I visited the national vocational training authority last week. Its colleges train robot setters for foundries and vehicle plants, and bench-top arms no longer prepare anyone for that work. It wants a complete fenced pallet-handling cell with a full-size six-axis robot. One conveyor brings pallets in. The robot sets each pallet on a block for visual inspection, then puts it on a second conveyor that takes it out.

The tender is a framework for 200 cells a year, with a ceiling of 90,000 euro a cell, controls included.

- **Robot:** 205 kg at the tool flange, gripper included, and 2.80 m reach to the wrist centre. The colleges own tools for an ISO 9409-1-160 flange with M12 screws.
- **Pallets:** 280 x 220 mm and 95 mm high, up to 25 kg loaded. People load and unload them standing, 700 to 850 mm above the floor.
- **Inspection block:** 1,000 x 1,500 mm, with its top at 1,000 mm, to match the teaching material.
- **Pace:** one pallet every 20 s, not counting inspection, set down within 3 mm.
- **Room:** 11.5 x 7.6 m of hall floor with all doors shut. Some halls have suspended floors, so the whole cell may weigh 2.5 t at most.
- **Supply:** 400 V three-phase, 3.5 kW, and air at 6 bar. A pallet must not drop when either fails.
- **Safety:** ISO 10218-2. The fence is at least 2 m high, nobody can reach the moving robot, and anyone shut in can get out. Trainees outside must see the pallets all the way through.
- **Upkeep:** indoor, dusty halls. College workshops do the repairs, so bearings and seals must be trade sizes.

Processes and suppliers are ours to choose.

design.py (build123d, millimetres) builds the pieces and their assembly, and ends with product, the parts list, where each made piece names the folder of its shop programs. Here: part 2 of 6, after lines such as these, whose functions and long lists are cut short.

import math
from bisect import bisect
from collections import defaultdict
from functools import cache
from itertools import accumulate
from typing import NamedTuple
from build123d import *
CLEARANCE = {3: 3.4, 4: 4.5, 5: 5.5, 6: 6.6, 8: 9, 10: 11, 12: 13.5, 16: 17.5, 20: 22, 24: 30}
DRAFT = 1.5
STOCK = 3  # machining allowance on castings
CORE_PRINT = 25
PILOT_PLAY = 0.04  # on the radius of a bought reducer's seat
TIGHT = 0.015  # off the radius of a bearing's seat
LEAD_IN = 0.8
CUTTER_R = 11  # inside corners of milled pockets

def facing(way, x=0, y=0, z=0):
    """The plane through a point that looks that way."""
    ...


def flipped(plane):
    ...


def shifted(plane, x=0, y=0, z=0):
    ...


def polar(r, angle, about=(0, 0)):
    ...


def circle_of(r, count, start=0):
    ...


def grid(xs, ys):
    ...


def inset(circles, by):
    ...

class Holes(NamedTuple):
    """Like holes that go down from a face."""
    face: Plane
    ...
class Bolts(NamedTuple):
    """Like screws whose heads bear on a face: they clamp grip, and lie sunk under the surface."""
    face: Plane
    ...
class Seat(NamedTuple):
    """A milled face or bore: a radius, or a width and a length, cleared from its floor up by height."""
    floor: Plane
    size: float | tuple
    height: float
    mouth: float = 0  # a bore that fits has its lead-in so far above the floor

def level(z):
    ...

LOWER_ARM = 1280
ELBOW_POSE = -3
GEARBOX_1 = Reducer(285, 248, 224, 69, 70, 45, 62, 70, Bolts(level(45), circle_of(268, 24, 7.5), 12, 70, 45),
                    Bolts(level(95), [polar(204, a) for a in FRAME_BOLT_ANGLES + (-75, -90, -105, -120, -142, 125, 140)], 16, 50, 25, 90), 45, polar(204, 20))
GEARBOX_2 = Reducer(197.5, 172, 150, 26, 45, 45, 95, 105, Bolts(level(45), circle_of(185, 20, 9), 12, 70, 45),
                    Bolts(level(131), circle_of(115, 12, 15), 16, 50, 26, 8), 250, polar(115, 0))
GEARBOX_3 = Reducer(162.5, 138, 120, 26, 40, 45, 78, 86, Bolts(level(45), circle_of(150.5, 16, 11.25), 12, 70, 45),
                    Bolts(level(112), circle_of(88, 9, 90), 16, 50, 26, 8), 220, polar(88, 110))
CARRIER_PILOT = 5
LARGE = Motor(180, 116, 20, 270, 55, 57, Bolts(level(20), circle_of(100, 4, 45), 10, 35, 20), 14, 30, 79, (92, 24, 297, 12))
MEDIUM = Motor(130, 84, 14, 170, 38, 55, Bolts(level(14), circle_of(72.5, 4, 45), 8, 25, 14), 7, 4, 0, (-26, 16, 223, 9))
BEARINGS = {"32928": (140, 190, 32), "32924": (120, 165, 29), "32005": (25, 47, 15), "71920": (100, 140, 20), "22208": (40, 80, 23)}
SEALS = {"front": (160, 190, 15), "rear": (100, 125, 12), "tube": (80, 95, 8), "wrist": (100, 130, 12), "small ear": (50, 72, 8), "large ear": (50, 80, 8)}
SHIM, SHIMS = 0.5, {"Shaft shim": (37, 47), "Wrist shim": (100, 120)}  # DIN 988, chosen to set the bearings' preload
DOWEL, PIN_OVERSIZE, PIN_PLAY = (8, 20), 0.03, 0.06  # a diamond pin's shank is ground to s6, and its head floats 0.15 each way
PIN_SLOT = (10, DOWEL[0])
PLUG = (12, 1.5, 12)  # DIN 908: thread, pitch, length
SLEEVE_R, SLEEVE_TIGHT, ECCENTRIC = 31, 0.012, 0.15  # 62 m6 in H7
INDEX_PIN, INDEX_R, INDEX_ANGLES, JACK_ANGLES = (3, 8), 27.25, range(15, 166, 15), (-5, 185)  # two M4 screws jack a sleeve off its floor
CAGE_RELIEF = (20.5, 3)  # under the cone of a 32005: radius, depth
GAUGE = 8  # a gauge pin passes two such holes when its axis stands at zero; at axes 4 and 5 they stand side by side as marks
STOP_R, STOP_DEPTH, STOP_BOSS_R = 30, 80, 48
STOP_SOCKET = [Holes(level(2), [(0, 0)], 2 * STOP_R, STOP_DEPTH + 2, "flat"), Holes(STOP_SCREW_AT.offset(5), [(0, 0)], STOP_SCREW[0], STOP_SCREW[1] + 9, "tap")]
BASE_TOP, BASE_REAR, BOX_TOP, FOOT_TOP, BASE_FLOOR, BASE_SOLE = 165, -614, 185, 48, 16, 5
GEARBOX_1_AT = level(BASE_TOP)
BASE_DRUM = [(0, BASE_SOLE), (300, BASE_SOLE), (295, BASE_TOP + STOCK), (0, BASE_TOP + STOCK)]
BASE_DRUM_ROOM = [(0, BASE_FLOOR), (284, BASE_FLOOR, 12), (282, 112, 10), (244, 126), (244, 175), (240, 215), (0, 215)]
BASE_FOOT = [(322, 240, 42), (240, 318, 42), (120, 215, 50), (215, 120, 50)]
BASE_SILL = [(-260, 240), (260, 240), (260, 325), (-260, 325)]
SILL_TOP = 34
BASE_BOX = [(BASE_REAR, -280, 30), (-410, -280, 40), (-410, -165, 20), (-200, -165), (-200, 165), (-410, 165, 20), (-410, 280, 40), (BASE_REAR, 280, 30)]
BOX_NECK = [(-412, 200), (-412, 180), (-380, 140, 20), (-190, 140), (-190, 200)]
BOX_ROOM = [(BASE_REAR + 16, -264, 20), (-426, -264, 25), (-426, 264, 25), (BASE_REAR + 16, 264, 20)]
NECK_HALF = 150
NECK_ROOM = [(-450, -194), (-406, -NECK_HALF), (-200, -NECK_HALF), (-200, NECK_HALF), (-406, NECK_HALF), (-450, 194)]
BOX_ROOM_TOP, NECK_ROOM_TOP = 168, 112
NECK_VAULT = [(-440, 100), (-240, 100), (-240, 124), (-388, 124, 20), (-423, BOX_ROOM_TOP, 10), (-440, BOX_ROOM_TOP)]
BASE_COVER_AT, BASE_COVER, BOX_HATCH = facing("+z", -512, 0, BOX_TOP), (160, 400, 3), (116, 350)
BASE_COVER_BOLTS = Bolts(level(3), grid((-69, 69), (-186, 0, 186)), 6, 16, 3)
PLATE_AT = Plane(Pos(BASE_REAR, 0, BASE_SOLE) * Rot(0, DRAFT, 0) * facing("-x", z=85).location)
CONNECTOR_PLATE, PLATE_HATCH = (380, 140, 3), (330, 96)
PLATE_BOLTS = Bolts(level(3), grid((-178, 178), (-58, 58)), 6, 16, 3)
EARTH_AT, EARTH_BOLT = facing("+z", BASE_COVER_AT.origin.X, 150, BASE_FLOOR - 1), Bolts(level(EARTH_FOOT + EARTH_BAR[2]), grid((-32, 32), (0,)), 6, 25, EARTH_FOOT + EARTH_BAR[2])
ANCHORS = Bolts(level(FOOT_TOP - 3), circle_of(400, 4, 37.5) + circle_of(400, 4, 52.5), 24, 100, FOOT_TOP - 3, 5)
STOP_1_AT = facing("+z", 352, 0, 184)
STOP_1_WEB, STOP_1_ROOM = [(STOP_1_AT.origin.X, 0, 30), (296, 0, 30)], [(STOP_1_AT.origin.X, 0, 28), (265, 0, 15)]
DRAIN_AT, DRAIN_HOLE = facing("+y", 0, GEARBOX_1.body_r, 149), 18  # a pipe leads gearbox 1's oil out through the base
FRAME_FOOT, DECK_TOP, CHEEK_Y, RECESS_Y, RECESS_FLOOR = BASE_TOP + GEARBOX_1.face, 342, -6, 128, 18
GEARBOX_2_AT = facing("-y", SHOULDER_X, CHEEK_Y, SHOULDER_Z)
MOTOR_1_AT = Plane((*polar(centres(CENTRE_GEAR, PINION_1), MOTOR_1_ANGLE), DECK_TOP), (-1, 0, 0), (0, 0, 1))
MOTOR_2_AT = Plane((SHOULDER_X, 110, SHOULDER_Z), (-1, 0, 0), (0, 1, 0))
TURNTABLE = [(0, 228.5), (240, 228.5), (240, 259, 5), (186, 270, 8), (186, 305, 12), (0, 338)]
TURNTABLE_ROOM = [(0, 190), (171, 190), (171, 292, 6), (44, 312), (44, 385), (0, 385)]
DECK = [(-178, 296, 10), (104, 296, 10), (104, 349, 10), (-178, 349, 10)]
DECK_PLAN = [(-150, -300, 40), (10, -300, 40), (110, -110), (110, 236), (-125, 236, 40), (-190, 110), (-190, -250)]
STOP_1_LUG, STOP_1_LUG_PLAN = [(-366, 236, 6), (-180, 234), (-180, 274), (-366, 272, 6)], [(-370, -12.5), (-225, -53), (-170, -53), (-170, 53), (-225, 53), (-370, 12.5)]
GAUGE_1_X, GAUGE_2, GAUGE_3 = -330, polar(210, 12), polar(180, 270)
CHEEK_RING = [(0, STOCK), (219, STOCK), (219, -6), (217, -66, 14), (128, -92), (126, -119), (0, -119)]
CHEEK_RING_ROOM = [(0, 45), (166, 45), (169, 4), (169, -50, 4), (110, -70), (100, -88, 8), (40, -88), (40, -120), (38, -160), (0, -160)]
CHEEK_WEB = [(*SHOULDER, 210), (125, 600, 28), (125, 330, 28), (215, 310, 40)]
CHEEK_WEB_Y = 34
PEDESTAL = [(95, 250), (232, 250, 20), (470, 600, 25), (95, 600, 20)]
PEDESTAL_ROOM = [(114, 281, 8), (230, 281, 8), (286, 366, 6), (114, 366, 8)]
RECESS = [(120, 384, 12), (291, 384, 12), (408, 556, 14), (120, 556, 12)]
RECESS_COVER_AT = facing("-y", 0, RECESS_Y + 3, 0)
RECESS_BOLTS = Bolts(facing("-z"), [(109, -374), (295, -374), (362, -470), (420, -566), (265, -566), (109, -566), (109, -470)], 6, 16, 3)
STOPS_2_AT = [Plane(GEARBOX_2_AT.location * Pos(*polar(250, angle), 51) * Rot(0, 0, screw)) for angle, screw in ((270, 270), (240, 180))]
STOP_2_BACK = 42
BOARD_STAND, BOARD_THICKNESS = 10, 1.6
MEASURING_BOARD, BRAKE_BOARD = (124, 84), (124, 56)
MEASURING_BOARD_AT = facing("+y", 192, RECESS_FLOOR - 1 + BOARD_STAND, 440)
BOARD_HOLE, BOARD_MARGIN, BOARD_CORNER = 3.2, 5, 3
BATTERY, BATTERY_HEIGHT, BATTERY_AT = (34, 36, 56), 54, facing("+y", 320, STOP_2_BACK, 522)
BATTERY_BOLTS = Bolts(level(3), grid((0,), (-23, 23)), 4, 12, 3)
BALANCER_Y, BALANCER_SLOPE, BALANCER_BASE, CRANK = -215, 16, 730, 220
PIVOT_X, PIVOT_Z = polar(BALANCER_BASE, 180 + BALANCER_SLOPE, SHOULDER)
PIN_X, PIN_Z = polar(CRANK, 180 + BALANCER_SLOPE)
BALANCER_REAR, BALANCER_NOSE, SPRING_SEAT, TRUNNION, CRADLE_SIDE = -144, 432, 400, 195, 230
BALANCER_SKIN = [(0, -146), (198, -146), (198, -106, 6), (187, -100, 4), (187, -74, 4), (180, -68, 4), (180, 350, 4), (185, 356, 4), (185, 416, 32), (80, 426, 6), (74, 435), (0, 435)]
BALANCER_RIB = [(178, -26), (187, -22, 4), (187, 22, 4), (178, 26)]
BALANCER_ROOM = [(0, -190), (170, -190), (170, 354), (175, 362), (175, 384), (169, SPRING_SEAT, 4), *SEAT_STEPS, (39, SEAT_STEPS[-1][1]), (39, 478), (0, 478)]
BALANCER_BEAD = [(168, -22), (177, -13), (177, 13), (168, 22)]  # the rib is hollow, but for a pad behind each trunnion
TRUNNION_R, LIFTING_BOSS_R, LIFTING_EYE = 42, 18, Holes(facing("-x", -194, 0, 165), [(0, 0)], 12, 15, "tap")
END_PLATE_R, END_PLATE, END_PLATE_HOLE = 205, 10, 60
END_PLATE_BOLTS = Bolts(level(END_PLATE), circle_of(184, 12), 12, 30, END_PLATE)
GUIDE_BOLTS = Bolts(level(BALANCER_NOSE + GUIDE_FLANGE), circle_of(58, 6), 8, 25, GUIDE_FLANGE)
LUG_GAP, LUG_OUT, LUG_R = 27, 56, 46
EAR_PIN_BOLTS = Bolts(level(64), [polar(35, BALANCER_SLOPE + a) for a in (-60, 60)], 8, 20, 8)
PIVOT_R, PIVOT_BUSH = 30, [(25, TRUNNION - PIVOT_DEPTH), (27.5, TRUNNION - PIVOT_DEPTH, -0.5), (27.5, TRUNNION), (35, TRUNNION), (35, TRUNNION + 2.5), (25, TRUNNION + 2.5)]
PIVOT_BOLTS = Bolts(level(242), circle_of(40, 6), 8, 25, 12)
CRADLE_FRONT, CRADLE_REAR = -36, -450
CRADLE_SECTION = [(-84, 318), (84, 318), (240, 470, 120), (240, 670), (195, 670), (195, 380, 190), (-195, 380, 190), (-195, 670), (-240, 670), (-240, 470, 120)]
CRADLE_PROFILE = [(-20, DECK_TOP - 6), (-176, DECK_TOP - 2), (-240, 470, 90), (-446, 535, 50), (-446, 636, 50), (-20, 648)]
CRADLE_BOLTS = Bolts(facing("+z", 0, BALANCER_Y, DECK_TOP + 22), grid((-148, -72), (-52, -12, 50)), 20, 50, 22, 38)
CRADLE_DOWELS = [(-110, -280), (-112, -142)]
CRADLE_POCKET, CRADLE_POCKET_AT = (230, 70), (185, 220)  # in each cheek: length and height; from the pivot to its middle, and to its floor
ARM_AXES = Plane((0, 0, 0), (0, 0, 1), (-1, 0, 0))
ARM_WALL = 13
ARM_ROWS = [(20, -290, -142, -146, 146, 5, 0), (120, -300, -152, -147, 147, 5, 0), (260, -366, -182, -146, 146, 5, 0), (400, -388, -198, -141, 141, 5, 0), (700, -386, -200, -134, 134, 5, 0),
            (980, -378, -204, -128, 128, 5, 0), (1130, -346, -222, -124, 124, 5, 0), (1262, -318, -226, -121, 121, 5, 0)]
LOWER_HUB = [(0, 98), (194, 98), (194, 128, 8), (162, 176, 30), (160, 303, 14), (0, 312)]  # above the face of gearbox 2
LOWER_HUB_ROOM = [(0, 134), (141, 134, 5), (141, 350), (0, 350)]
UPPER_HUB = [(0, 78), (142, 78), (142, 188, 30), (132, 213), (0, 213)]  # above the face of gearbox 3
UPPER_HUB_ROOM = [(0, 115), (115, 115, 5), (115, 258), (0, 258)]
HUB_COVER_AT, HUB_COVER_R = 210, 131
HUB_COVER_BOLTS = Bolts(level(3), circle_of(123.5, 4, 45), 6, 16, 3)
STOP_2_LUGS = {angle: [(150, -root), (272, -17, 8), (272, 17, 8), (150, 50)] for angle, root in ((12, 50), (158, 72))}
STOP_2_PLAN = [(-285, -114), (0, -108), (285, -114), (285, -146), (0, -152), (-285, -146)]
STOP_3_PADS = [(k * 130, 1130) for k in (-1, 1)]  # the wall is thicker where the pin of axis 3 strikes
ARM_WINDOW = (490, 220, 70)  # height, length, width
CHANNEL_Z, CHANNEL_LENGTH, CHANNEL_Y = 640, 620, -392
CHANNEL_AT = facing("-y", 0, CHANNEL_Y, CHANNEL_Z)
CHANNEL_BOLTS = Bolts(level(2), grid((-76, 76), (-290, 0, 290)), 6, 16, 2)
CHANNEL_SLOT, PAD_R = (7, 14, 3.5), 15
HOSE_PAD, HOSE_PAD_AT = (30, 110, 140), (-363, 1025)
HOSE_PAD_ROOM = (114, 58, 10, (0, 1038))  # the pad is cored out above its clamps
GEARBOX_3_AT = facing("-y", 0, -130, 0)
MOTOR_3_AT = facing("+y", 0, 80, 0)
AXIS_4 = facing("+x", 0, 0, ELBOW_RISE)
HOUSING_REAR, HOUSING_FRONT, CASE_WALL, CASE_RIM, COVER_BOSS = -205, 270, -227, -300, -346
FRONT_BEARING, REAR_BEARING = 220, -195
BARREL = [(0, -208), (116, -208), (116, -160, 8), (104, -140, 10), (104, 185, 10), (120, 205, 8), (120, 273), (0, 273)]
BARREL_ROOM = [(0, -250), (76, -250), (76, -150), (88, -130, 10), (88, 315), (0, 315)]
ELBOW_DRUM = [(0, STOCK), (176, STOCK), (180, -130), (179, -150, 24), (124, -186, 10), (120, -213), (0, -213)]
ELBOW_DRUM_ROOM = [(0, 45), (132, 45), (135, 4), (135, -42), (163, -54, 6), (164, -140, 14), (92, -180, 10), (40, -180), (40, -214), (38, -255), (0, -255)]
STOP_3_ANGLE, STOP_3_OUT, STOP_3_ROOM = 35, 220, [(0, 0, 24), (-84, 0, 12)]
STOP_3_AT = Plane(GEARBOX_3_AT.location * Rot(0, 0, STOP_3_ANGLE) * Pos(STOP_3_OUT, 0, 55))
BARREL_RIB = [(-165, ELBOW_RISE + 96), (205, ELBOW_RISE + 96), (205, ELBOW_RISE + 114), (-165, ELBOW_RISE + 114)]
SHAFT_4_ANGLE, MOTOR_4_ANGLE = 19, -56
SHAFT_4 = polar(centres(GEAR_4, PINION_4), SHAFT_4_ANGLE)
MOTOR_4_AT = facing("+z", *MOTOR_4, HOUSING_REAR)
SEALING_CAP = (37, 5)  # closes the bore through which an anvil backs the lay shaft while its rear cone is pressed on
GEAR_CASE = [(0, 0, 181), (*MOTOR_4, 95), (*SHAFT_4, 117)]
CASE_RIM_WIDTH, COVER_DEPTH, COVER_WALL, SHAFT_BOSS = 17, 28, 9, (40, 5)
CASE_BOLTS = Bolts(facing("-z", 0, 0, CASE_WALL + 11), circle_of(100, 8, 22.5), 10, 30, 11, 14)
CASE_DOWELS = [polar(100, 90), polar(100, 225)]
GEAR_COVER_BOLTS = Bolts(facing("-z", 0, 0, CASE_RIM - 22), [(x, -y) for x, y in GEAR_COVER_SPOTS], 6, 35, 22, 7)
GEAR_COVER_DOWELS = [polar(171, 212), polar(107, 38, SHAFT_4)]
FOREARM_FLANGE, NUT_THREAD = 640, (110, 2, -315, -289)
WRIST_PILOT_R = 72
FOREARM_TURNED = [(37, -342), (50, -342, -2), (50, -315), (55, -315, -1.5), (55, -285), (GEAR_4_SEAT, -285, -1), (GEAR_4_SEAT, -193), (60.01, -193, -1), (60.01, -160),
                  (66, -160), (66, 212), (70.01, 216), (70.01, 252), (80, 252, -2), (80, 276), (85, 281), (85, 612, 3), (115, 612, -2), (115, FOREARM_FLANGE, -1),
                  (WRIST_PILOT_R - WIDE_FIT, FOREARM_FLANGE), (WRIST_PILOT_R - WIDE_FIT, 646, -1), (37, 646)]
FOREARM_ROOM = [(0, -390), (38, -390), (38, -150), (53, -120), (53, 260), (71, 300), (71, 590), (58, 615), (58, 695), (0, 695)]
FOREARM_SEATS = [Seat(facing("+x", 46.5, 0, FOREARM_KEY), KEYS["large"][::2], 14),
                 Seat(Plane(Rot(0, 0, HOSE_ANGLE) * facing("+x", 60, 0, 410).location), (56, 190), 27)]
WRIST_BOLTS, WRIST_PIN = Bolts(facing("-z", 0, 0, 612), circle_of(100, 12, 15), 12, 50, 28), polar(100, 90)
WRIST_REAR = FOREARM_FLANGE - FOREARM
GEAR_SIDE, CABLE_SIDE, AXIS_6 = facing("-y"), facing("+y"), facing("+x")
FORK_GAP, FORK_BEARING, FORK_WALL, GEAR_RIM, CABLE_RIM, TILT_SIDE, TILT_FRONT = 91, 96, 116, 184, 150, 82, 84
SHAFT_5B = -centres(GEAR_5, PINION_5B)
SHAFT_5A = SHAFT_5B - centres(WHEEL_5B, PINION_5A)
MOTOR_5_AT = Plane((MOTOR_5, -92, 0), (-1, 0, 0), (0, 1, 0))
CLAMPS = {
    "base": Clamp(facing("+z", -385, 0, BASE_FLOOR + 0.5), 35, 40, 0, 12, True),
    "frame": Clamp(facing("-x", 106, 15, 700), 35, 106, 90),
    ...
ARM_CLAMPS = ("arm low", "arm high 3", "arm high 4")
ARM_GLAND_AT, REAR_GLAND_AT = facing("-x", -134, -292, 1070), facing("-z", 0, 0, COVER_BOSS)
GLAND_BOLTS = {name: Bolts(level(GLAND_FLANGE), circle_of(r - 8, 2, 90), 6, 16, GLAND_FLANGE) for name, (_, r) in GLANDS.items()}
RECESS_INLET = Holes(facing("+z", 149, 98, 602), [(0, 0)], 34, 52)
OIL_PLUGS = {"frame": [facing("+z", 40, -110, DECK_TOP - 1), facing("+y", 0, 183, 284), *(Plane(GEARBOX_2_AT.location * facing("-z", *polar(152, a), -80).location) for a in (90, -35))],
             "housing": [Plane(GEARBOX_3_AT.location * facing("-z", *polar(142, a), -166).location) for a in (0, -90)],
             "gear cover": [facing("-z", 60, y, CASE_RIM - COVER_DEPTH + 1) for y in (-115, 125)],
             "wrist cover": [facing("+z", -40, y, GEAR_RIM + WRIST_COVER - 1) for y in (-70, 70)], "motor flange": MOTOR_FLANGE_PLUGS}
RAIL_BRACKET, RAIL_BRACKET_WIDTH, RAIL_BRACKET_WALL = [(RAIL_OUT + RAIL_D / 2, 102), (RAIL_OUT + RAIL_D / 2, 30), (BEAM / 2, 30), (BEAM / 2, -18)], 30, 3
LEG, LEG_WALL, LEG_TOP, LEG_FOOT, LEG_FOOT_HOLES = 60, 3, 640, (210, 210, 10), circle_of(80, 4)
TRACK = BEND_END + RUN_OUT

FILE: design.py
PALLETS_AT = ((150, 1480, TRACK - 70), (141, 1230, TRACK - 150))
END_BOLTS, TAKE_UP, END_STOP, STOP_TAB = (85, 125), 12, (280, 24, 8), (56, 24, 8)
KNOB_SCREW = [(0, -8), (4, -8), (4, 105), (17, 105, 8), (17, 135, 12), (0, 135)]
END_PLATE_SIZE = (200, 88, 6)
CLIP, CLIP_BORES, CLIP_STAND, CLIPS_Z = (25, 25, 3), {"motor": 10, "sensor": 5}, 9, (750, 450, 150)
GEAR_MOTOR = (110, 58, 130)  # gear case, motor radius, motor length
STOP_BOX, STOP_BOX_AT, STOP_BUTTON_AT = (40, 80, 40), facing("+y", 0, LEG / 2, 595), (0, -10)  # an emergency stop on the last leg, where pallets are handled
STOP_BOX_BOLTS = Bolts(level(6), [(13, -33), (-13, 33)], 4, 12, 6, STOP_BOX[2] - 6)
SENSOR, SENSOR_AT = [(0, -12), (6, -12, -0.5), (6, 36), (4, 42), (0, 42)], facing("+x", RAIL_BRACKET[0][0] + RAIL_BRACKET_WALL, 0, 66)  # sees a pallet under the gripper
PALLET, PALLET_WALL, PALLET_WINDOW = (280, 220, 95), 12, (150, 110)

# ---- Station block and cabinets; the electrics in the cabinets are left out
BLOCK, BLOCK_AT, BLOCK_WALL = (1000, 1500, 1000), (2135, 262), 3
BLOCK_RIB, BLOCK_RIBS_Y = (60, 5), range(-500, 501, 250)  # under the top: height and thickness
CABINET_AT, CABINET_WIDTH, CABINET_WALL = (-3945, 1912), 725, 2
CABINET_SIDE = [(0, 0), (615, 0), (615, 510), (550, 590), (550, 978), (0, 978), (0, 885), (-20, 885), (-20, 178), (0, 178)]
CABINET_BACK = [(613, 62), (613, 509), (548, 589), (548, 978)]
CABINET_FLOOR = [(2, 178), (2, 60), (613, 60)]
CABINET_ROOF = [(-22, 895), (-22, 978), (550, 978)]
CABINET_DOOR = [(0, 175), (-20, 175), (-20, 888), (0, 888)]
CABINET_STEP = [(2, 150), (-34, 150), (-34, 70)]
CABINET_FRAME, CABINET_WINDOW = [(2, 978), (2, 885), (-17, 885), (-17, 178), (4, 178)], (630, 615)
DOOR_SEAL = (716, 695, 10, 4)  # width and height, and the strip's width and thickness; it is squeezed to 3
CABINET_HINGE, CABINET_HINGES_Z = (6, 30, 3.5, 18), (260, 800)
HINGE_LEAF = [(3, 3), (40, 3), (40, 6), (3, 6)]
EARTH_STUD = [(0, 0), (7, 0), (7, 1), (3, 1), (3, 16, -0.5), (0, 16)]
CONTROL_STRIP, CONTROL_STRIP_AT = (130, 600, 2), (255, 560)
UPPER_CABINET, UPPER_CABINET_X = (300, 715, 750), 250
DOOR_LUG = (40, 30, 6)
ROOF_SKIRT = [(CABINET_ROOF[0][0] - CABINET_WALL, CABINET_ROOF[0][1]), (CABINET_ROOF[2][0], CABINET_ROOF[0][1]), (CABINET_ROOF[2][0], CABINET_ROOF[2][1] + CABINET_WALL),
              (CABINET_ROOF[0][0] - CABINET_WALL, CABINET_ROOF[2][1] + CABINET_WALL, 2 * CABINET_WALL)]
# The mains and the robot's power cable pass two glands in the back, the thin cables and hoses an entry plate, and a bush leads on to the upper cabinet.
# Each cabinet breathes in through a low filter grille, behind which the electrics' fan clips on, and out through a high one
LOWER_BACK, UPPER_BACK, UPPER_SIDE = facing("+x", CABINET_BACK[0][0]), facing("+x", CABINET_BACK[-1][0]), facing("+x", UPPER_CABINET[1] / 2)
PANEL_FLANGE, GRILLE, ENTRY_PLATE, ENTRY_CUTOUT = 5, (250, 223), (148, 58), (112, 36)  # the entry plate has the cut-out of a heavy-duty socket 24 B
GRILLE_BOLTS, ENTRY_BOLTS = (Bolts(level(PANEL_FLANGE), grid((-x, x), (-y, y)), 4, 14, PANEL_FLANGE + CABINET_WALL) for x, y in ((117, 117), (65, 16)))
BACK_GRILLES, UPPER_GRILLES = [shifted(LOWER_BACK, 0, 340), shifted(UPPER_BACK, 0, 800)], [shifted(UPPER_SIDE, 0, z) for z in (160, 590)]
ENTRY_AT, CABINET_GLAND = shifted(LOWER_BACK, 120, 130), 40
GLAND_HOLES = Holes(LOWER_BACK, grid((-200, -120), (130,)), CABINET_GLAND + 0.5, CABINET_WALL, "flat")
ROOF_HOLE = Holes(facing("+z", UPPER_CABINET_X + UPPER_CABINET[0] / 2, 0, CABINET_ROOF[1][1] + CABINET_WALL), [(0, 0)], 60, CABINET_WALL, "flat")
ROOF_BUSH = [(25, -8, 2), (30.4, -8, -1), (30.4, 0), (36, 0), (36, 3, 1), (25, 3, 2)]


# ---- Sketches and features that many pieces share

def outline(points):
    """A polygon; a third number rounds that corner, or chamfers it if negative."""
    with BuildSketch() as sketch:
        corners = [p[:2] for p in points]
        clockwise = sum(a[0] * b[1] - a[1] * b[0] for a, b in zip(corners, corners[1:] + corners[:1])) < 0
        Polygon(*(corners[::-1] if clockwise else corners), align=None)
        for x, y, r in (p for p in points if len(p) == 3):
            corner = sketch.vertices().sort_by_distance((x, y, 0))[0]
            fillet(corner, r) if r > 0 else chamfer(corner, -r)
    return sketch.sketch


def hull(circles):
    """The belt line round circles (x, y, r), listed anticlockwise."""
    pairs = list(zip(circles, circles[1:] + circles[:1]))
    outs = [math.degrees(math.atan2(b[1] - a[1], b[0] - a[0]) - math.acos((a[2] - b[2]) / math.dist(a[:2], b[:2]))) for a, b in pairs]
    with BuildSketch() as sketch:
        with BuildLine():
            for (a, b), out, onward in zip(pairs, outs, outs[1:] + outs[:1]):
                Line(polar(a[2], out, a), polar(b[2], out, b))
                CenterArc(b[:2], b[2], out, (onward - out) % 360)
        make_face()
    return sketch.sketch


def oblong(width, length, r=0, at=(0, 0)):
    with BuildSketch() as sketch:
        with Locations(at):
            if 2 * r >= min(width, length):
                SlotOverall(max(width, length), min(width, length), rotation=90 * (length > width))
            elif r:
                RectangleRounded(width, length, r)
            else:
                Rectangle(width, length)
    return sketch.sketch


def disc(r, at=(0, 0)):
    with BuildSketch() as sketch:
        with Locations(at):
            Circle(r)
    return sketch.sketch


def hexagon(across):
    return outline(circle_of(across / math.sqrt(3), 6))


def octagon(half, corner, r):
    return outline([(*p, r) for k in (1, -1) for p in ((k * half, k * (corner - half)), (k * half, k * (half - corner)), (k * (half - corner), k * half), (k * (corner - half), k * half))])


def spun(points, plane=Plane.XY):
    """A profile (r, z) revolved about the plane's normal."""
    with BuildPart() as part:
        revolve(Plane.XZ * outline(points), Axis.Z)
    return plane.location * part.part


def prism(sketch, z0, z1, plane=Plane.XY, draft=0, edge=0):
    """A sketch extruded from z0 to z1 above a plane, with draft, and a radius on its far edge."""
    with BuildPart() as part:
        extrude(sketch, abs(z1 - z0), dir=(0, 0, 1), taper=draft)
        if edge:
            fillet(part.faces().sort_by(Axis.Z)[-1].edges(), edge)
        if z1 < z0:
            mirror(about=Plane.XY, mode=Mode.REPLACE)
    return plane.offset(z0).location * part.part


def ridge(sketch, z0, z1, plane, edge=0, draft=DRAFT):
    """A sketch drawn out to both sides of a parting plane, with draft."""
    with BuildPart() as part:
        add([prism(sketch, 0, z, plane, draft, edge) for z in (z0, z1)])
    return part.part


def hollow(sketch, rim, floor, edge, draft=DRAFT):
    """The room in a shell, and its core's print beyond the rim."""
    with BuildPart() as part:
        add([prism(sketch, rim, floor, draft=draft, edge=edge), prism(sketch, rim, rim + math.copysign(CORE_PRINT, rim - floor), draft=5)])
    return part.part


def cut(*tools):
    if tools:
        add(list(tools), mode=Mode.SUBTRACT)


def blend(part, r):
    """Rounds the seam that the last feature made."""
    fillet(part.edges(Select.NEW), r)


def drill(groups):
    """Cuts holes; threads are plain at their major diameter, with the tap drill three pitches deeper."""
    tools = []
    for holes in groups:
        r, depth = holes.d / 2, holes.depth
        wall = [(0, 0), (r, 0), (r, -depth)]
        if holes.kind == "tap":
            r = (holes.d - holes.pitch) / 2
            wall += [(r, -depth), (r, -(depth := depth + 3 * holes.pitch))]
        point = 0 if holes.kind == "flat" else 0.6 * r
        tool = spun([*wall, (0, -depth - point)])
        tools += [place * tool for place in holes.places()]
    cut(*tools)


def cleared(seat):
    r, top = seat.size, seat.height
    if seat.mouth:
        return spun([(0, 0), (r, 0), (r, seat.mouth - LEAD_IN), (r + LEAD_IN, seat.mouth), (r + LEAD_IN, top), (0, top)], seat.floor)
    return prism(oblong(*r, CUTTER_R) if isinstance(r, tuple) else disc(r), 0, top, seat.floor)


def machine(seats):
    for seat in seats:
        cut(cleared(seat))


def bore(face, r, depth):
    """A fitting bore that goes down from a machined face."""
    return Seat(face.offset(-depth), r, depth + 1, depth)


def opposed(plane):
    """The plane that looks back, with the same y."""
    return Plane(plane.origin, -plane.x_dir, -plane.z_dir)


def clocked(plane, angle):
    return Plane(plane.location * Rot(0, 0, angle))


def placed(groups, plane):
    return [holes.at(plane) for holes in groups]


def plug_holes(faces, further=0):
    d, pitch, length = PLUG
    return [holes for face in faces for holes in (Holes(face.offset(16), [(0, 0)], 20, 16, "flat"), Holes(face, [(0, 0)], d, length + 4 + further, "tap", pitch))]


def dowel_holes(z, spots, way):
    """Reamed holes in a face at z that looks up or down."""
    return Holes(facing(way, 0, 0, z), [(x, y if way == "+z" else -y) for x, y in spots], DOWEL[0], DOWEL[1] / 2 + 2, "ream")


def gauge_hole(face, depth, spot=(0, 0)):
    return Holes(face, [spot], GAUGE, depth)


def pin_slot(gearbox, plane):
    """The radial slot in a link for the pin in a reducer's carrier."""
    (x, y), depth = gearbox.pin, DOWEL[1] / 2 + 2
    return Seat(flipped(clocked(shifted(plane, x, y, gearbox.face + depth), math.degrees(math.atan2(y, x)))), PIN_SLOT, depth + 1)


def sleeve_seats(floors, depth):
    """The bores of eccentric sleeves; a floor lies on the shaft's axis, with its x along the line of centres, and both floors of a shaft have the same y."""
    return [seat for floor in floors for seat in (bore(shifted(floor, 0, ECCENTRIC, depth), SLEEVE_R, depth), Seat(floor.offset(-CAGE_RELIEF[1]), CAGE_RELIEF[0], CAGE_RELIEF[1] + 1))]


def index_holes(floors):
    return [Holes(floor, [(0, ECCENTRIC + INDEX_R)], INDEX_PIN[0], INDEX_PIN[1] / 2, "ream") for floor in floors]


def toothed(gear):
    """The outline of a spur gear of 20 degrees, with a tooth on +x."""
    pitch_r, angle = gear.module * gear.teeth / 2, math.radians(20)
    base_r, root_r = pitch_r * math.cos(angle), gear.tip - 2.25 * gear.module
    thickness = gear.module * (math.pi / 2 + 2 * gear.shift * math.tan(angle)) - gear.backlash

    def half(r):
        roll = math.acos(min(base_r / r, 1))
        return math.degrees(thickness / (2 * pitch_r) + math.tan(angle) - angle - math.tan(roll) + roll)

    foot_r, step = max(base_r, root_r), 360 / gear.teeth
    radii = (foot_r, foot_r + 0.4 * (gear.tip - foot_r), gear.tip)
    edges = []
    for k in range(gear.teeth):
        for side in (-1, 1):
            edges.append(Edge.make_three_point_arc(*(polar(r, k * step + side * half(r)) for r in radii)))
            if foot_r > root_r:
                edges.append(Edge.make_line(*(polar(r, k * step + side * half(r)) for r in (root_r, foot_r))))
        edges.append(Edge.make_line(*(polar(gear.tip, k * step + side * half(gear.tip)) for side in (-1, 1))))
        edges.append(Edge.make_line(polar(root_r, k * step + half(root_r)), polar(root_r, (k + 1) * step - half(root_r))))
    return Face(Wire(edges))


def strip(points, thickness, radius):
    """The section of a bent sheet: points follow one face, and the metal lies to their left."""
    ways = [(Vector(*b) - Vector(*a)).normalized() for a, b in zip(points, points[1:])]
    near, far = [], []
    for point, before, after in zip(points, ways[:1] + ways, ways + ways[-1:]):
        mitre = Vector(0, 0, 1).cross(before + after) * (thickness / (1 + before.dot(after)))
        turn = before.cross(after).Z
        radii = ((), ()) if abs(turn) < 1e-9 else ((radius,), (radius + thickness,))[::-1 if turn > 0 else 1]
        near.append((*point, *radii[0]))
        far.append((point[0] + mitre.X, point[1] + mitre.Y, *radii[1]))
    return outline(near + far[::-1])


def turned(profile, holes=(), seats=()):
    with BuildPart() as part:
        revolve(Plane.XZ * outline(profile), Axis.Z)
        machine(seats)
        drill(holes)
    return part.part


def plate(sketch, thickness, holes=()):
    with BuildPart() as part:
        extrude(sketch, thickness)
        drill(holes)
    return part.part


def folded(points, thickness, width, holes=(), radius=0):
    """A bent sheet: its section (x, z), drawn out along y."""
    with BuildPart() as part:
        extrude(Plane.XZ * strip(points, thickness, radius or thickness), width / 2, both=True)
        drill(holes)
    return part.part


def casting(skin, room, seats, holes):
    with BuildPart() as part:
        add(skin)
        if room:
            cut(room)
        machine(seats)
        drill(holes)
    return part.part


def geared(blank, gear, keyway=None, holes=(), seats=()):
    """A turned blank with its teeth; keyway: width, and depth from the axis."""
    with BuildPart() as gaps:
        extrude(level(gear.z0) * disc(gear.tip + 1), gear.z1 - gear.z0)
        extrude(level(gear.z0) * toothed(gear), gear.z1 - gear.z0, dir=(0, 0, 1), mode=Mode.SUBTRACT)
    with BuildPart() as part:
        revolve(Plane.XZ * outline([(p[0] + 0.5 * (p[0] == gear.tip), *p[1:]) for p in blank]), Axis.Z)
        cut(gaps.part)
        if keyway:
            cut(prism(oblong(keyway[1], keyway[0], at=(keyway[1] / 2, 0)), min(p[1] for p in blank), max(p[1] for p in blank)))
        machine(seats)
        drill(holes)
    return part.part


def box_tube(width, depth, wall, length, holes=()):
    with BuildPart() as part:
        with BuildSketch():
            RectangleRounded(width, depth, 2 * wall)
            RectangleRounded(width - 2 * wall, depth - 2 * wall, wall, mode=Mode.SUBTRACT)
        extrude(amount=length)
        drill(holes)
    return part.part


# ---- Lofted links

def cross_section(x, y0, y1, z0, z1, n, mid, slope, side):
    """The outline across X at x: y0 to y1 wide at height mid, z0 to z1 high. n: 2 an ellipse, 3 full, 6 nearly square; (above, below) if they differ. Both halves lean in from mid by slope, the draft."""
    y, half, edges = (y0 + y1) / 2, (y1 - y0) / 2, []
    for high, power in zip((z1 - mid, z0 - mid), n if isinstance(n, tuple) else (n, n)):
        if abs(high) < 1e-6:
            edges.append(Edge.make_line((x, y1, mid), (x, y0, mid)))
            continue
        lean = min(slope * abs(high), 0.6 * half)
        turns = [k * math.pi / 400 for k in range(401)]
        rise = [abs(math.sin(t)) ** (2 / power) if 0 < k < 400 else 0 for k, t in enumerate(turns)]
        fine = [Vector(x, y + (half - lean * r) * math.copysign(abs(math.cos(t)) ** (2 / power), math.cos(t)), mid + high * r) for t, r in zip(turns, rise)]
        run = [0, *accumulate((b - a).length for a, b in zip(fine, fine[1:]))]
        spots = [(bisect(run, s := run[-1] * k / 12) - 1, s) for k in range(1, 12)]
        points = [fine[0], *(fine[i] + (fine[i + 1] - fine[i]) * ((s - run[i]) / (run[i + 1] - run[i])) for i, s in spots), fine[-1]]
        ways = [Vector(0, -lean, way * high).normalized() * (run[-1] / 12) for way in (1, -1)]
        edges.append(Edge.make_spline(points, ways, parameters=list(range(13)), scale=False))
    return Wire([edges[side < 0], Edge.make_line((x, y0, mid), (x, y1, mid))] if side else edges)


def rounded(s, depth, how):
    """Rows that close the end s over depth: a "dome", a barrel about "y" or "z" (which narrows at its tip, for draft), or "flat" with an edge of that radius."""
    x, y0, y1, z0, z1, n, mid = s
    y, out = (y0 + y1) / 2, []
    for f in (0.12, 0.2, 0.3, 0.4, 0.5, 0.6, 0.7, 0.8, 0.87, 0.93, 0.97, 0.99, 1):
        fy, fz = {"dome": (f, f), "y": (1, f), "z": (f, 1 - (1 - f) ** 4 * 1.3), "flat": (1, 1)}[how]
        edge = abs(depth) * (1 - f) * (how == "flat")
        out.append((x + depth * (1 - math.sqrt(1 - f * f)), y + (y0 - y) * fy + edge, y + (y1 - y) * fy - edge, mid + (z0 - mid) * fz + edge, mid + (z1 - mid) * fz - edge, n, mid))
    return out


def even(rows):
    """Rows at even steps, on curves that pass through the given ones and never overshoot them: a loft through uneven sections bulges."""
    flat = [(*r[:5], *(r[5] if isinstance(r[5], tuple) else (r[5], r[5])), r[6]) for r in rows]
    steps = [math.hypot(b[0] - a[0], max(abs(v - u) for u, v in zip(a[1:5], b[1:5]))) for a, b in zip(flat, flat[1:])]
    rates = [[(v - u) / h for u, v in zip(a, b)] for a, b, h in zip(flat, flat[1:], steps)]
    slopes = [rates[0], *([2 * p * q / (p + q) if p * q > 0 else 0 for p, q in zip(a, b)] for a, b in zip(rates, rates[1:])), rates[-1]]
    out, count = [], min(max(round(sum(steps) / 15), 20), 40)
    for i in range(count):
        s, k = i * sum(steps) / (count - 1), 0
        while k < len(steps) - 1 and s > steps[k]:
            s, k = s - steps[k], k + 1
        t, h = s / steps[k], steps[k]
        r = [(1 + 2 * t) * (1 - t) ** 2 * a + t * (1 - t) ** 2 * h * p + t * t * (3 - 2 * t) * b + t * t * (t - 1) * h * q for a, b, p, q in zip(flat[k], flat[k + 1], slopes[k], slopes[k + 1])]
        out.append((*r[:5], (r[5], r[6]), r[7]))
    return out


def laid(rows, wall, start, end, past):
    rows = [(*r[:5], r[5] if len(r) > 5 else 2.5, r[6] if len(r) > 6 else (r[3] + r[4]) / 2) for r in rows]
    if wall:
        slope = lambda k, i: (rows[min(k + 1, len(rows) - 1)][i] - rows[max(k - 1, 0)][i]) / (rows[min(k + 1, len(rows) - 1)][0] - rows[max(k - 1, 0)][0])
        rows = [(r[0], *(r[i] + wall * math.hypot(1, slope(k, i)) * (1 if i % 2 else -1) for i in range(1, 5)), *r[5:]) for k, r in enumerate(rows)]
    for way, how in ((1, start), (-1, end)):
        first, rest = (rows[0], rows[1:]) if way > 0 else (rows[-1], rows[-2::-1])
        first = (first[0] + way * (wall if how else -past * bool(wall)), *first[1:])
        rows = ((rounded(first, way * max(how[0] - wall, 1), how[1]) if how else [first]) + rest)[::way]
    return even(rows)


def body(rows, wall=0.0, start=None, end=None, side=0, past=1.0, draft=1.5, at=Plane.XY):
    """A smooth solid along X through rows (x, y0, y1, z0, z1, n, mid); n and mid may be left off; mid = z0 (a flat bottom) is for solid bodies with square or dome ends only.
    start, end: (depth, "dome", "y", "z" or "flat") closes that end inside the first or last x, round or with an edge radius, and the next row lies further in than depth; None cuts it square and leaves it open.
    With wall: the room inside, which runs past an open end. side: 1 or -1 gives only what lies above or below mid; a room then reaches 1 past it, so that a half shell is the one less the other. at: where X, Y and Z lie."""
    rows = [(*r[:6], r[6] - side * bool(wall)) for r in laid(rows, wall, start, end, past)]
    near = [(rows[max(k - 1, 0)], rows[min(k + 1, len(rows) - 1)]) for k in range(len(rows))]
    steep = [min(math.hypot(1, max(abs(b[1] - a[1]), abs(b[2] - a[2])) / (b[0] - a[0])), 4) for a, b in near]
    return Solid.make_loft([at * cross_section(*r, math.tan(math.radians(draft)) * s, side) for r, s in zip(rows, steep)])


# ---- Base

BASE_SEATS = [*(Seat(shifted(clocked(facing("-z"), 45 + 90 * k), 395), (110, 220), 10) for k in range(4)), Seat(GEARBOX_1_AT, 300, 32), bore(GEARBOX_1_AT, GEARBOX_1.body_r + PILOT_PLAY, 48),
              Seat(BASE_COVER_AT, (230, 600), 10)]
BASE_HOLES = [*ANCHORS.through(), *GEARBOX_1.case_bolts.at(GEARBOX_1_AT).tapped(), *BASE_COVER_BOLTS.at(BASE_COVER_AT).tapped(),
              *PLATE_BOLTS.at(PLATE_AT).tapped(3), *placed(STOP_SOCKET, STOP_1_AT), *CLAMPS["base"].holes(),
              Holes(EARTH_AT.offset(4), EARTH_BOLT.spots, 18, 4, "flat"), *EARTH_BOLT.at(EARTH_AT).tapped(2), Holes(DRAIN_AT.offset(50), [(0, 0)], DRAIN_HOLE, 52),
              gauge_hole(facing("+z", GAUGE_1_X, 0, BOX_NECK[2][1]), 10)]


def stop_boss(face, height):
    """The boss round a stop pin's socket, drawn up with draft from the parting plane."""
    return prism(disc(STOP_BOSS_R + height * math.tan(math.radians(DRAFT))), -height, 0, face, DRAFT, 3)


def cast_socket(face, depth=STOP_DEPTH - STOCK):
    return prism(disc(STOP_R - STOCK), 1, -depth, face, DRAFT, 3)


@cache
def base_skin():
    with BuildPart() as part:
        add(prism(outline(BASE_BOX), BASE_SOLE, BOX_TOP + STOCK, draft=DRAFT, edge=14))
        cut(prism(outline(BOX_NECK), -200, 200, Plane.XZ))
        add(spun(BASE_DRUM))
        foot = prism(hull(BASE_FOOT), BASE_SOLE, FOOT_TOP, draft=3, edge=6)
        pad = prism(hull(inset(BASE_FOOT[:2], 2)), BASE_SOLE, -STOCK, draft=3)
        sill = prism(outline(BASE_SILL), BASE_SOLE, SILL_TOP, draft=3, edge=6)
        add([Rot(0, 0, 90 * k) * shape for shape in (foot, pad) for k in range(4)])
        add([sill, Rot(0, 0, 180) * sill])
        add(prism(hull(STOP_1_WEB), BASE_SOLE, BASE_TOP - 5, draft=DRAFT, edge=3))
        add(stop_boss(STOP_1_AT, STOP_1_AT.origin.Z - BASE_SOLE))
        cut(cast_socket(STOP_1_AT))
    return part.part


@cache
def base_room():
    with BuildPart() as part:
        add(prism(outline(NECK_VAULT), -NECK_HALF, NECK_HALF, Plane.XZ))
        cut(spun(BASE_DRUM))
        add(spun(BASE_DRUM_ROOM))
        add(prism(hull(STOP_1_ROOM), BASE_FLOOR + 4, STOP_1_AT.origin.Z - STOP_DEPTH - 14))
        add(prism(outline(NECK_ROOM), BASE_FLOOR, NECK_ROOM_TOP, edge=10))
        add(prism(outline(BOX_ROOM), BASE_FLOOR, BOX_ROOM_TOP, edge=10))
        add(prism(oblong(*BOX_HATCH, 15), -20, 30, BASE_COVER_AT, DRAFT))
        add(prism(oblong(*PLATE_HATCH, 12), -20, 10, PLATE_AT))
    return part.part


def make_base():
    return casting(base_skin(), base_room(), BASE_SEATS, BASE_HOLES)


# ---- Frame and cradle

def board_spots(size):
    return grid(*[(BOARD_MARGIN - side / 2, side / 2 - BOARD_MARGIN) for side in size])


FRAME_UNDERSIDE = facing("-z", 0, 0, FRAME_FOOT - CARRIER_PILOT)
BOARD_BOLTS = Bolts(level(BOARD_THICKNESS), board_spots(MEASURING_BOARD), 3, 6, BOARD_THICKNESS)
FRAME_SEATS = [Seat(FRAME_UNDERSIDE, 246, 14), bore(FRAME_UNDERSIDE, GEARBOX_1.carrier_r + PILOT_PLAY, CARRIER_PILOT),
               Seat(facing("+z", -116, BALANCER_Y, DECK_TOP), (176, 240), 16), Seat(facing("+z", -17, 102, DECK_TOP), (190, 320), 16),
               bore(level(DECK_TOP), SEALS["tube"][1] / 2, SEALS["tube"][2]),
               bore(MOTOR_1_AT, LARGE.pilot_r, 5), Seat(MOTOR_1_AT.offset(-54), 30, 50),
               Seat(GEARBOX_2_AT, 200, 8), bore(GEARBOX_2_AT, GEARBOX_2.body_r + PILOT_PLAY, GEARBOX_2.pilot + 2),
               Seat(MOTOR_2_AT, 134, 8), bore(MOTOR_2_AT, LARGE.pilot_r, 5), Seat(facing("+y", 288, RECESS_Y, 486), (404, 250), 8), pin_slot(GEARBOX_1, GEARBOX_1_AT)]
FRAME_HOLES = [*GEARBOX_1.carrier_bolts.at(GEARBOX_1_AT).through(), *LARGE.bolts.at(MOTOR_1_AT).tapped(), *CRADLE_BOLTS.tapped(),
               *GEARBOX_2.case_bolts.at(GEARBOX_2_AT).tapped(), *LARGE.bolts.at(MOTOR_2_AT).tapped(), *RECESS_BOLTS.at(RECESS_COVER_AT).tapped(),
               *(holes for at in STOPS_2_AT for holes in placed(STOP_SOCKET, at)), *CLAMPS["frame"].holes(), RECESS_INLET, *BATTERY_BOLTS.at(BATTERY_AT).tapped(),
               *plug_holes(OIL_PLUGS["frame"]), *(Holes(face.offset(-20), [(0, 0)], 8, 26) for face in OIL_PLUGS["frame"] if face.origin.Z > TURNTABLE_ROOM[2][1]),
               dowel_holes(DECK_TOP, CRADLE_DOWELS, "+z"),
               gauge_hole(facing("+z", GAUGE_1_X, 0, STOP_1_LUG[2][1]), 42), gauge_hole(GEARBOX_2_AT.offset(STOCK), 15, GAUGE_2),
               Holes(MEASURING_BOARD_AT.offset(-6), BOARD_BOLTS.spots, 8, 4, "flat"), Holes(MEASURING_BOARD_AT.offset(-BOARD_STAND), BOARD_BOLTS.spots, 3, 8, "tap")]


@cache
def frame_skin():
    with BuildPart() as deck:
        add(ridge(outline(DECK), -240, 305, Plane.XZ, draft=1.1))
        add(prism(outline(DECK_PLAN), 280, 360), mode=Mode.INTERSECT)
    with BuildPart() as lug:
        add(ridge(outline(STOP_1_LUG), -60, 60, Plane.XZ))
        add(prism(outline(STOP_1_LUG_PLAN), 220, 290), mode=Mode.INTERSECT)
    with BuildPart() as part:
        add(spun(TURNTABLE))
        add([deck.part, lug.part])
        add(prism(outline(PEDESTAL), 0, -RECESS_Y - STOCK, Plane.XZ, DRAFT))
        add(prism(hull(CHEEK_WEB), 0, -CHEEK_WEB_Y, Plane.XZ, DRAFT, 8))
        add(spun(CHEEK_RING, GEARBOX_2_AT))
        cut(prism(outline(RECESS), -RECESS_Y - STOCK - 1, -RECESS_FLOOR, Plane.XZ, DRAFT, 5))
        for at in STOPS_2_AT:
            add([stop_boss(at, -at.origin.Y), prism(disc(STOP_BOSS_R, (at.origin.X, at.origin.Z)), 0, -STOP_2_BACK, Plane.XZ, DRAFT, 3)])
        add(prism(hull([(at.origin.X, at.origin.Z, 20) for at in STOPS_2_AT]), 0, 50, Plane.XZ, DRAFT, 3))
        cut(*(cast_socket(at, -at.origin.Y) for at in STOPS_2_AT))
    return part.part


@cache
def frame_room():
    with BuildPart() as part:
        add(spun(TURNTABLE_ROOM))
        add(prism(outline(PEDESTAL_ROOM), -RECESS_FLOOR, -112, Plane.XZ))
        add(spun(CHEEK_RING_ROOM, GEARBOX_2_AT))
    return part.part


def make_frame():
    return casting(frame_skin(), frame_room(), FRAME_SEATS, FRAME_HOLES)


PIVOT_FACES = [facing(way, PIVOT_X, BALANCER_Y, PIVOT_Z) for way in ("+y", "-y")]

CRADLE_SEATS = [Seat(facing("-z", -106, BALANCER_Y, DECK_TOP), (170, 260), 12),
                *(seat for face in PIVOT_FACES for seat in (Seat(face.offset(CRADLE_SIDE), 52, 8), bore(face.offset(CRADLE_SIDE), PIVOT_R, 32))),
                *(Seat(shifted(face, CRADLE_POCKET_AT[0], 0, CRADLE_POCKET_AT[1]), CRADLE_POCKET, 22) for face in PIVOT_FACES)]
CRADLE_HOLES = [*CRADLE_BOLTS.through(), *CLAMPS["cradle left"].holes(), *CLAMPS["cradle right"].holes(), dowel_holes(DECK_TOP, CRADLE_DOWELS, "-z"),
                *(holes for face in PIVOT_FACES for holes in PIVOT_BOLTS.at(face).tapped())]


@cache
def cradle_skin():
    with BuildPart() as part:
        add(prism(outline(CRADLE_SECTION), CRADLE_FRONT, CRADLE_REAR, facing("+x", 0, BALANCER_Y), 1.1))
        add(prism(outline(CRADLE_PROFILE), -100, 500, Plane.XZ), mode=Mode.INTERSECT)
    return part.part


def make_cradle():
    return casting(cradle_skin(), None, CRADLE_SEATS, CRADLE_HOLES)


# ---- Balancer housing

BALANCER_BACK = facing("-z", 0, 0, BALANCER_REAR)
TRUNNIONS = [facing("+y"), facing("-y")]
BALANCER_SEATS = [Seat(BALANCER_BACK, END_PLATE_R, 12), Seat(level(BALANCER_NOSE), 84, 10), bore(level(BALANCER_NOSE), 42, 27),
                  *(seat for face in TRUNNIONS for seat in (Seat(face.offset(TRUNNION), 48, 8), bore(face.offset(TRUNNION), PIVOT_BUSH[1][0], 32)))]
BALANCER_HOLES = [*END_PLATE_BOLTS.at(BALANCER_BACK).tapped(), *GUIDE_BOLTS.tapped(), LIFTING_EYE]


@cache
def balancer_skin():
    with BuildPart() as part:
        add(spun(BALANCER_SKIN))
        add(prism(disc(TRUNNION_R), -TRUNNION - STOCK, TRUNNION + STOCK, Plane.XZ))
        blend(part, 10)
        add(spun(BALANCER_RIB))
        add(prism(disc(LIFTING_BOSS_R + 2), -20, 0, LIFTING_EYE.face, 5, 2))
    return part.part


@cache
def balancer_room():
    with BuildPart() as part:
        add(spun(BALANCER_BEAD))
        cut(prism(disc(TRUNNION_R), -TRUNNION, TRUNNION, Plane.XZ))
        add(spun(BALANCER_ROOM))
    return part.part


def make_balancer_housing():
    return casting(balancer_skin(), balancer_room(), BALANCER_SEATS, BALANCER_HOLES)


# ---- Lower arm

LOWER_HUB_AT, UPPER_HUB_AT = facing("-y", 0, CHEEK_Y, 0), shifted(GEARBOX_3_AT, 0, LOWER_ARM)
PIN_AT = facing("-y", PIN_X, BALANCER_Y, PIN_Z)
ELBOW_BOLTS = GEARBOX_3.carrier_bolts.at(clocked(UPPER_HUB_AT, -ELBOW_POSE))
ARM_FACES = [flipped(at.offset(gearbox.face - CARRIER_PILOT)) for at, gearbox in ((LOWER_HUB_AT, GEARBOX_2), (UPPER_HUB_AT, GEARBOX_3))]
ARM_PAD_HEIGHTS = sorted({CHANNEL_Z + z for _, z in CHANNEL_BOLTS.spots})
ARM_SEATS = [Seat(ARM_FACES[0], 200, 12), bore(ARM_FACES[0], GEARBOX_2.carrier_r + PILOT_PLAY, CARRIER_PILOT),
             Seat(ARM_FACES[1], 146, 12), bore(ARM_FACES[1], GEARBOX_3.carrier_r + PILOT_PLAY, CARRIER_PILOT),
             pin_slot(GEARBOX_2, LOWER_HUB_AT), pin_slot(GEARBOX_3, clocked(UPPER_HUB_AT, -ELBOW_POSE)), Seat(UPPER_HUB_AT.offset(HUB_COVER_AT), 140, 12),
             *(Seat(facing("-y", 0, CHANNEL_Y, z), (230, 2 * PAD_R + 14), 10) for z in ARM_PAD_HEIGHTS), Seat(PIN_AT.offset(LUG_OUT), LUG_R + 2, 10)]
ARM_HOLES = [*GEARBOX_2.carrier_bolts.at(LOWER_HUB_AT).through(), *ELBOW_BOLTS.through(),
             *HUB_COVER_BOLTS.at(UPPER_HUB_AT.offset(HUB_COVER_AT)).tapped(), *CHANNEL_BOLTS.at(CHANNEL_AT).tapped(),
             Holes(PIN_AT.offset(LUG_OUT), [(0, 0)], 50, 2 * LUG_OUT + 8), Holes(ARM_GLAND_AT, [(0, 0)], 44, 30),
             *GLAND_BOLTS["arm"].at(ARM_GLAND_AT).tapped(), *(holes for name in ARM_CLAMPS for holes in CLAMPS[name].holes()), *EAR_PIN_BOLTS.at(PIN_AT).tapped(),
             gauge_hole(LOWER_HUB_AT.offset(145), 42, GAUGE_2),
             gauge_hole(flipped(shifted(UPPER_HUB_AT, *GAUGE_3, 80)), 30), Holes(UPPER_HUB_AT.offset(228), [GAUGE_3], CLEARANCE[GAUGE], 30)]


@cache
def lower_arm_skin():
    with BuildPart() as lugs:
        add(prism(hull([(PIN_X, PIN_Z, LUG_R), (-70, -50, 80)]), -70, 70, facing("-y", 0, BALANCER_Y)))
        add([prism(outline([(-280, k * (LUG_GAP + 2)), (20, k * (LUG_GAP - 5)), (20, k * (LUG_OUT + 8)), (-280, k * (LUG_OUT + 1))]), -200, 200, facing("+z", 0, BALANCER_Y)) for k in (1, -1)], mode=Mode.INTERSECT)
    with BuildPart() as stops:
        add([prism(outline(lug), 95, 150, clocked(LOWER_HUB_AT, angle)) for angle, lug in STOP_2_LUGS.items()])
        add(prism(outline(STOP_2_PLAN), -200, 200), mode=Mode.INTERSECT)
    with BuildPart() as part:
        add(body(ARM_ROWS, at=ARM_AXES))
        add(spun(LOWER_HUB, clocked(LOWER_HUB_AT, -90)))
        add(spun(UPPER_HUB, clocked(UPPER_HUB_AT, 90)))
        add([lugs.part, stops.part])
        add([ridge(oblong(44, 2 * PAD_R + 4, 6, (CHANNEL_Y + 17, z)), -92, 92, Plane.YZ, 3) for z in ARM_PAD_HEIGHTS])
        add(prism(disc(48), -30, 0, ARM_GLAND_AT, 5))
        add(ridge(oblong(*HOSE_PAD[:2], 6, HOSE_PAD_AT), -HOSE_PAD[2] / 2, HOSE_PAD[2] / 2, Plane.YZ, 3))
    return part.part


@cache
def lower_arm_room():
    height, length, width = ARM_WINDOW
    with BuildPart() as part:
        add(body(ARM_ROWS, ARM_WALL, at=ARM_AXES))
        cut(prism(disc(128), 70, UPPER_HUB_ROOM[0][1] + 2, UPPER_HUB_AT))
        cut(*(prism(oblong(60, 70, 10, spot), 200, 285, Plane.XZ) for spot in STOP_3_PADS))
        add(spun(LOWER_HUB_ROOM, clocked(LOWER_HUB_AT, -90)))
        add(spun(UPPER_HUB_ROOM, clocked(UPPER_HUB_AT, 90)))
        add(prism(oblong(width, length, width / 2, (0, height)), 340, 440, Plane.XZ))
        add(prism(oblong(*HOSE_PAD_ROOM), 330, HOSE_PAD[0] / 2 - HOSE_PAD_AT[0] - ARM_WALL, Plane.XZ, edge=4))
    return part.part


def make_lower_arm():
    return casting(lower_arm_skin(), lower_arm_room(), ARM_SEATS, ARM_HOLES)


# ---- Arm housing, gear case and forearm

HOUSING_BACK, HOUSING_NOSE = flipped(AXIS_4.offset(HOUSING_REAR)), AXIS_4.offset(HOUSING_FRONT)
HOUSING_SEATS = [Seat(GEARBOX_3_AT, 166, 10), bore(GEARBOX_3_AT, GEARBOX_3.body_r + PILOT_PLAY, GEARBOX_3.pilot + 5), Seat(MOTOR_3_AT, 126, 30), bore(MOTOR_3_AT, LARGE.pilot_r, 5),
                 Seat(HOUSING_NOSE, 126, 10), bore(HOUSING_NOSE, BEARINGS["32928"][1] / 2 - TIGHT, HOUSING_FRONT - FRONT_BEARING),
                 Seat(HOUSING_BACK, 122, 10), bore(HOUSING_BACK, BEARINGS["32924"][1] / 2 - TIGHT, REAR_BEARING + BEARINGS["32924"][2] - HOUSING_REAR)]
HOUSING_HOLES = [*GEARBOX_3.case_bolts.at(GEARBOX_3_AT).tapped(), *LARGE.bolts.at(MOTOR_3_AT).tapped(), *CASE_BOLTS.at(AXIS_4).tapped(),
                 dowel_holes(HOUSING_REAR, CASE_DOWELS, "-z").at(AXIS_4), *placed(STOP_SOCKET, STOP_3_AT), *CLAMPS["elbow 3"].holes(), *CLAMPS["elbow 4"].holes(),
                 *plug_holes(OIL_PLUGS["housing"], 6), gauge_hole(GEARBOX_3_AT.offset(STOCK), 15, GAUGE_3), gauge_hole(HOUSING_NOSE, 3, polar(107, 270))]


@cache
def arm_housing_skin():
    with BuildPart() as part:
        add(spun(BARREL, clocked(AXIS_4, 90)))
        add(spun(ELBOW_DRUM, clocked(GEARBOX_3_AT, -90)))
        add(stop_boss(STOP_3_AT, -STOP_3_AT.origin.Y))
        cut(cast_socket(STOP_3_AT))
        add(prism(disc(15, GAUGE_3), 0, 2 - GEARBOX_3_AT.origin.Y, Plane.XZ, DRAFT))
        add(ridge(outline(BARREL_RIB), -14, 14, Plane.XZ, 3))
    return part.part


@cache
def arm_housing_room():
    with BuildPart() as part:
        add(spun(ELBOW_DRUM_ROOM, clocked(GEARBOX_3_AT, -90)))
        add(prism(hull(STOP_3_ROOM), -STOP_DEPTH - 15, STOP_3_AT.origin.Y + 15, STOP_3_AT))
        cut(prism(disc(101), HOUSING_REAR, HOUSING_FRONT, AXIS_4))
        add(spun(BARREL_ROOM, AXIS_4))
    return part.part


def make_arm_housing():
    return casting(arm_housing_skin(), arm_housing_room(), HOUSING_SEATS, HOUSING_HOLES)


SMALL_BEARING_R, SMALL_BEARING = BEARINGS["32005"][1] / 2 - TIGHT, BEARINGS["32005"][2]
SHAFT_4_AT = clocked(facing("+z", *SHAFT_4), SHAFT_4_ANGLE)
CASE_FLOOR, GEAR_COVER_FLOOR = opposed(SHAFT_4_AT.offset(CASE_WALL + SMALL_BEARING)), SHAFT_4_AT.offset(CASE_RIM - SMALL_BEARING - SHIM)
CASE_SEATS = [Seat(facing("-z", 65, 0, CASE_RIM), (520, 400), 10), Seat(facing("-z", *SHAFT_4, CASE_WALL), SHAFT_BOSS[0], 5), *sleeve_seats([CASE_FLOOR], SMALL_BEARING),
              Seat(facing("+z", 65, 0, HOUSING_REAR), (520, 400), 10), bore(MOTOR_4_AT, MEDIUM.pilot_r, 5), Seat(level(CASE_WALL - STOCK), 80, 30),
              bore(SHAFT_4_AT.offset(HOUSING_REAR), SEALING_CAP[0] / 2, SEALING_CAP[1])]
CASE_HOLES = [*CASE_BOLTS.through(), *GEAR_COVER_BOLTS.tapped(), *MEDIUM.bolts.at(MOTOR_4_AT).tapped(), Holes(MOTOR_4_AT.offset(-5), [(0, 0)], 30, 21, "flat"),
              dowel_holes(HOUSING_REAR, CASE_DOWELS, "+z"), dowel_holes(CASE_RIM, GEAR_COVER_DOWELS, "-z"), *index_holes([CASE_FLOOR])]


@cache
def gear_case_skin():
    with BuildPart() as part:
        add(prism(hull(GEAR_CASE), CASE_RIM - STOCK, HOUSING_REAR + STOCK, draft=DRAFT, edge=16))
    return part.part


@cache
def gear_case_room():
    with BuildPart() as part:
        add(hollow(hull(inset(GEAR_CASE, CASE_RIM_WIDTH)), CASE_RIM - STOCK, CASE_WALL - 2, 3))
        add(prism(disc(76), CASE_WALL - 3, HOUSING_REAR + CORE_PRINT, draft=2))
    return part.part


def make_gear_case():
    return casting(gear_case_skin(), gear_case_room(), CASE_SEATS, CASE_HOLES)


GEAR_COVER_SEATS = [Seat(facing("+z", 65, 0, CASE_RIM), (520, 400), 10), *sleeve_seats([GEAR_COVER_FLOOR], SMALL_BEARING + SHIM),
                    Seat(REAR_GLAND_AT, 92, 10), bore(REAR_GLAND_AT, SEALS["rear"][1] / 2, 19)]
GEAR_COVER_HOLES = [*GEAR_COVER_BOLTS.through(), dowel_holes(CASE_RIM, GEAR_COVER_DOWELS, "+z"), *GLAND_BOLTS["rear"].at(REAR_GLAND_AT).tapped(), *plug_holes(OIL_PLUGS["gear cover"]),
                    *index_holes([GEAR_COVER_FLOOR])]


@cache
def gear_cover_skin():
    back = CASE_RIM - COVER_DEPTH
    with BuildPart() as part:
        add(prism(hull(GEAR_CASE), CASE_RIM + STOCK, back, draft=DRAFT, edge=8))
        add(prism(disc(86), back + 1, COVER_BOSS - STOCK, draft=5))
        blend(part, 6)
        add(prism(disc(SHAFT_BOSS[0], SHAFT_4), back + 1, back - SHAFT_BOSS[1], draft=10, edge=2))
    return part.part


@cache
def gear_cover_room():
    floor = CASE_RIM - COVER_DEPTH + COVER_WALL
    with BuildPart() as part:
        add(hollow(hull(inset(GEAR_CASE, CASE_RIM_WIDTH)), CASE_RIM + STOCK, floor, 5))
        cut(prism(disc(SHAFT_BOSS[0], SHAFT_4), floor - 1, CASE_RIM + STOCK, draft=5))
        add(prism(disc(SLEEVE_R - STOCK, SHAFT_4), CASE_RIM + STOCK, CASE_RIM - SMALL_BEARING + 2, draft=5))
        add(prism(disc(57), floor + 1, COVER_BOSS - CORE_PRINT, draft=2))
    return part.part


def make_gear_cover():
    return casting(gear_cover_skin(), gear_cover_room(), GEAR_COVER_SEATS, GEAR_COVER_HOLES)


FOREARM_HOLES = [Holes(level(FOREARM_FLANGE), WRIST_BOLTS.spots, CLEARANCE[12], WRIST_BOLTS.grip + 1), *CLAMPS["neck"].holes(), *CLAMPS["forearm"].holes(),
                 gauge_hole(facing("-y", 0, -85, 292), 3)]
FOREARM_PIN_HOLE = dowel_holes(FOREARM_FLANGE, [WRIST_PIN], "+z")


def make_forearm():
    return casting(spun(FOREARM_TURNED), spun(FOREARM_ROOM), FOREARM_SEATS, [*FOREARM_HOLES, FOREARM_PIN_HOLE])


# ---- Wrist

WRIST_BACK = facing("-x", WRIST_REAR)
FORK_FLOORS = [shifted(GEAR_SIDE, x, 0, FORK_WALL - SMALL_BEARING) for x in (SHAFT_5A, SHAFT_5B)]
WRIST_COVER_FLOORS = [opposed(facing("+z", x, 0, GEAR_RIM + SMALL_BEARING + SHIM)) for x in (SHAFT_5A, SHAFT_5B)]
WRIST_SEATS = [Seat(WRIST_BACK, 124, 10), bore(WRIST_BACK, WRIST_PILOT_R, 8),
               Seat(shifted(GEAR_SIDE, -128, 0, GEAR_RIM), (540, 280), 12), Seat(shifted(CABLE_SIDE, -150, 0, CABLE_RIM), (510, 220), 12),
               *(seat for side in (GEAR_SIDE, CABLE_SIDE) for seat in (bore(side.offset(FORK_WALL), BEARINGS["71920"][1] / 2 - TIGHT, FORK_WALL - FORK_BEARING),
                                                                     bore(side.offset(FORK_BEARING), SEALS["wrist"][1] / 2, SEALS["wrist"][2]))),
               *sleeve_seats(FORK_FLOORS, SMALL_BEARING), Seat(MOTOR_5_AT, (124, 124), 5), bore(MOTOR_5_AT, MEDIUM.pilot_r, 3.5)]
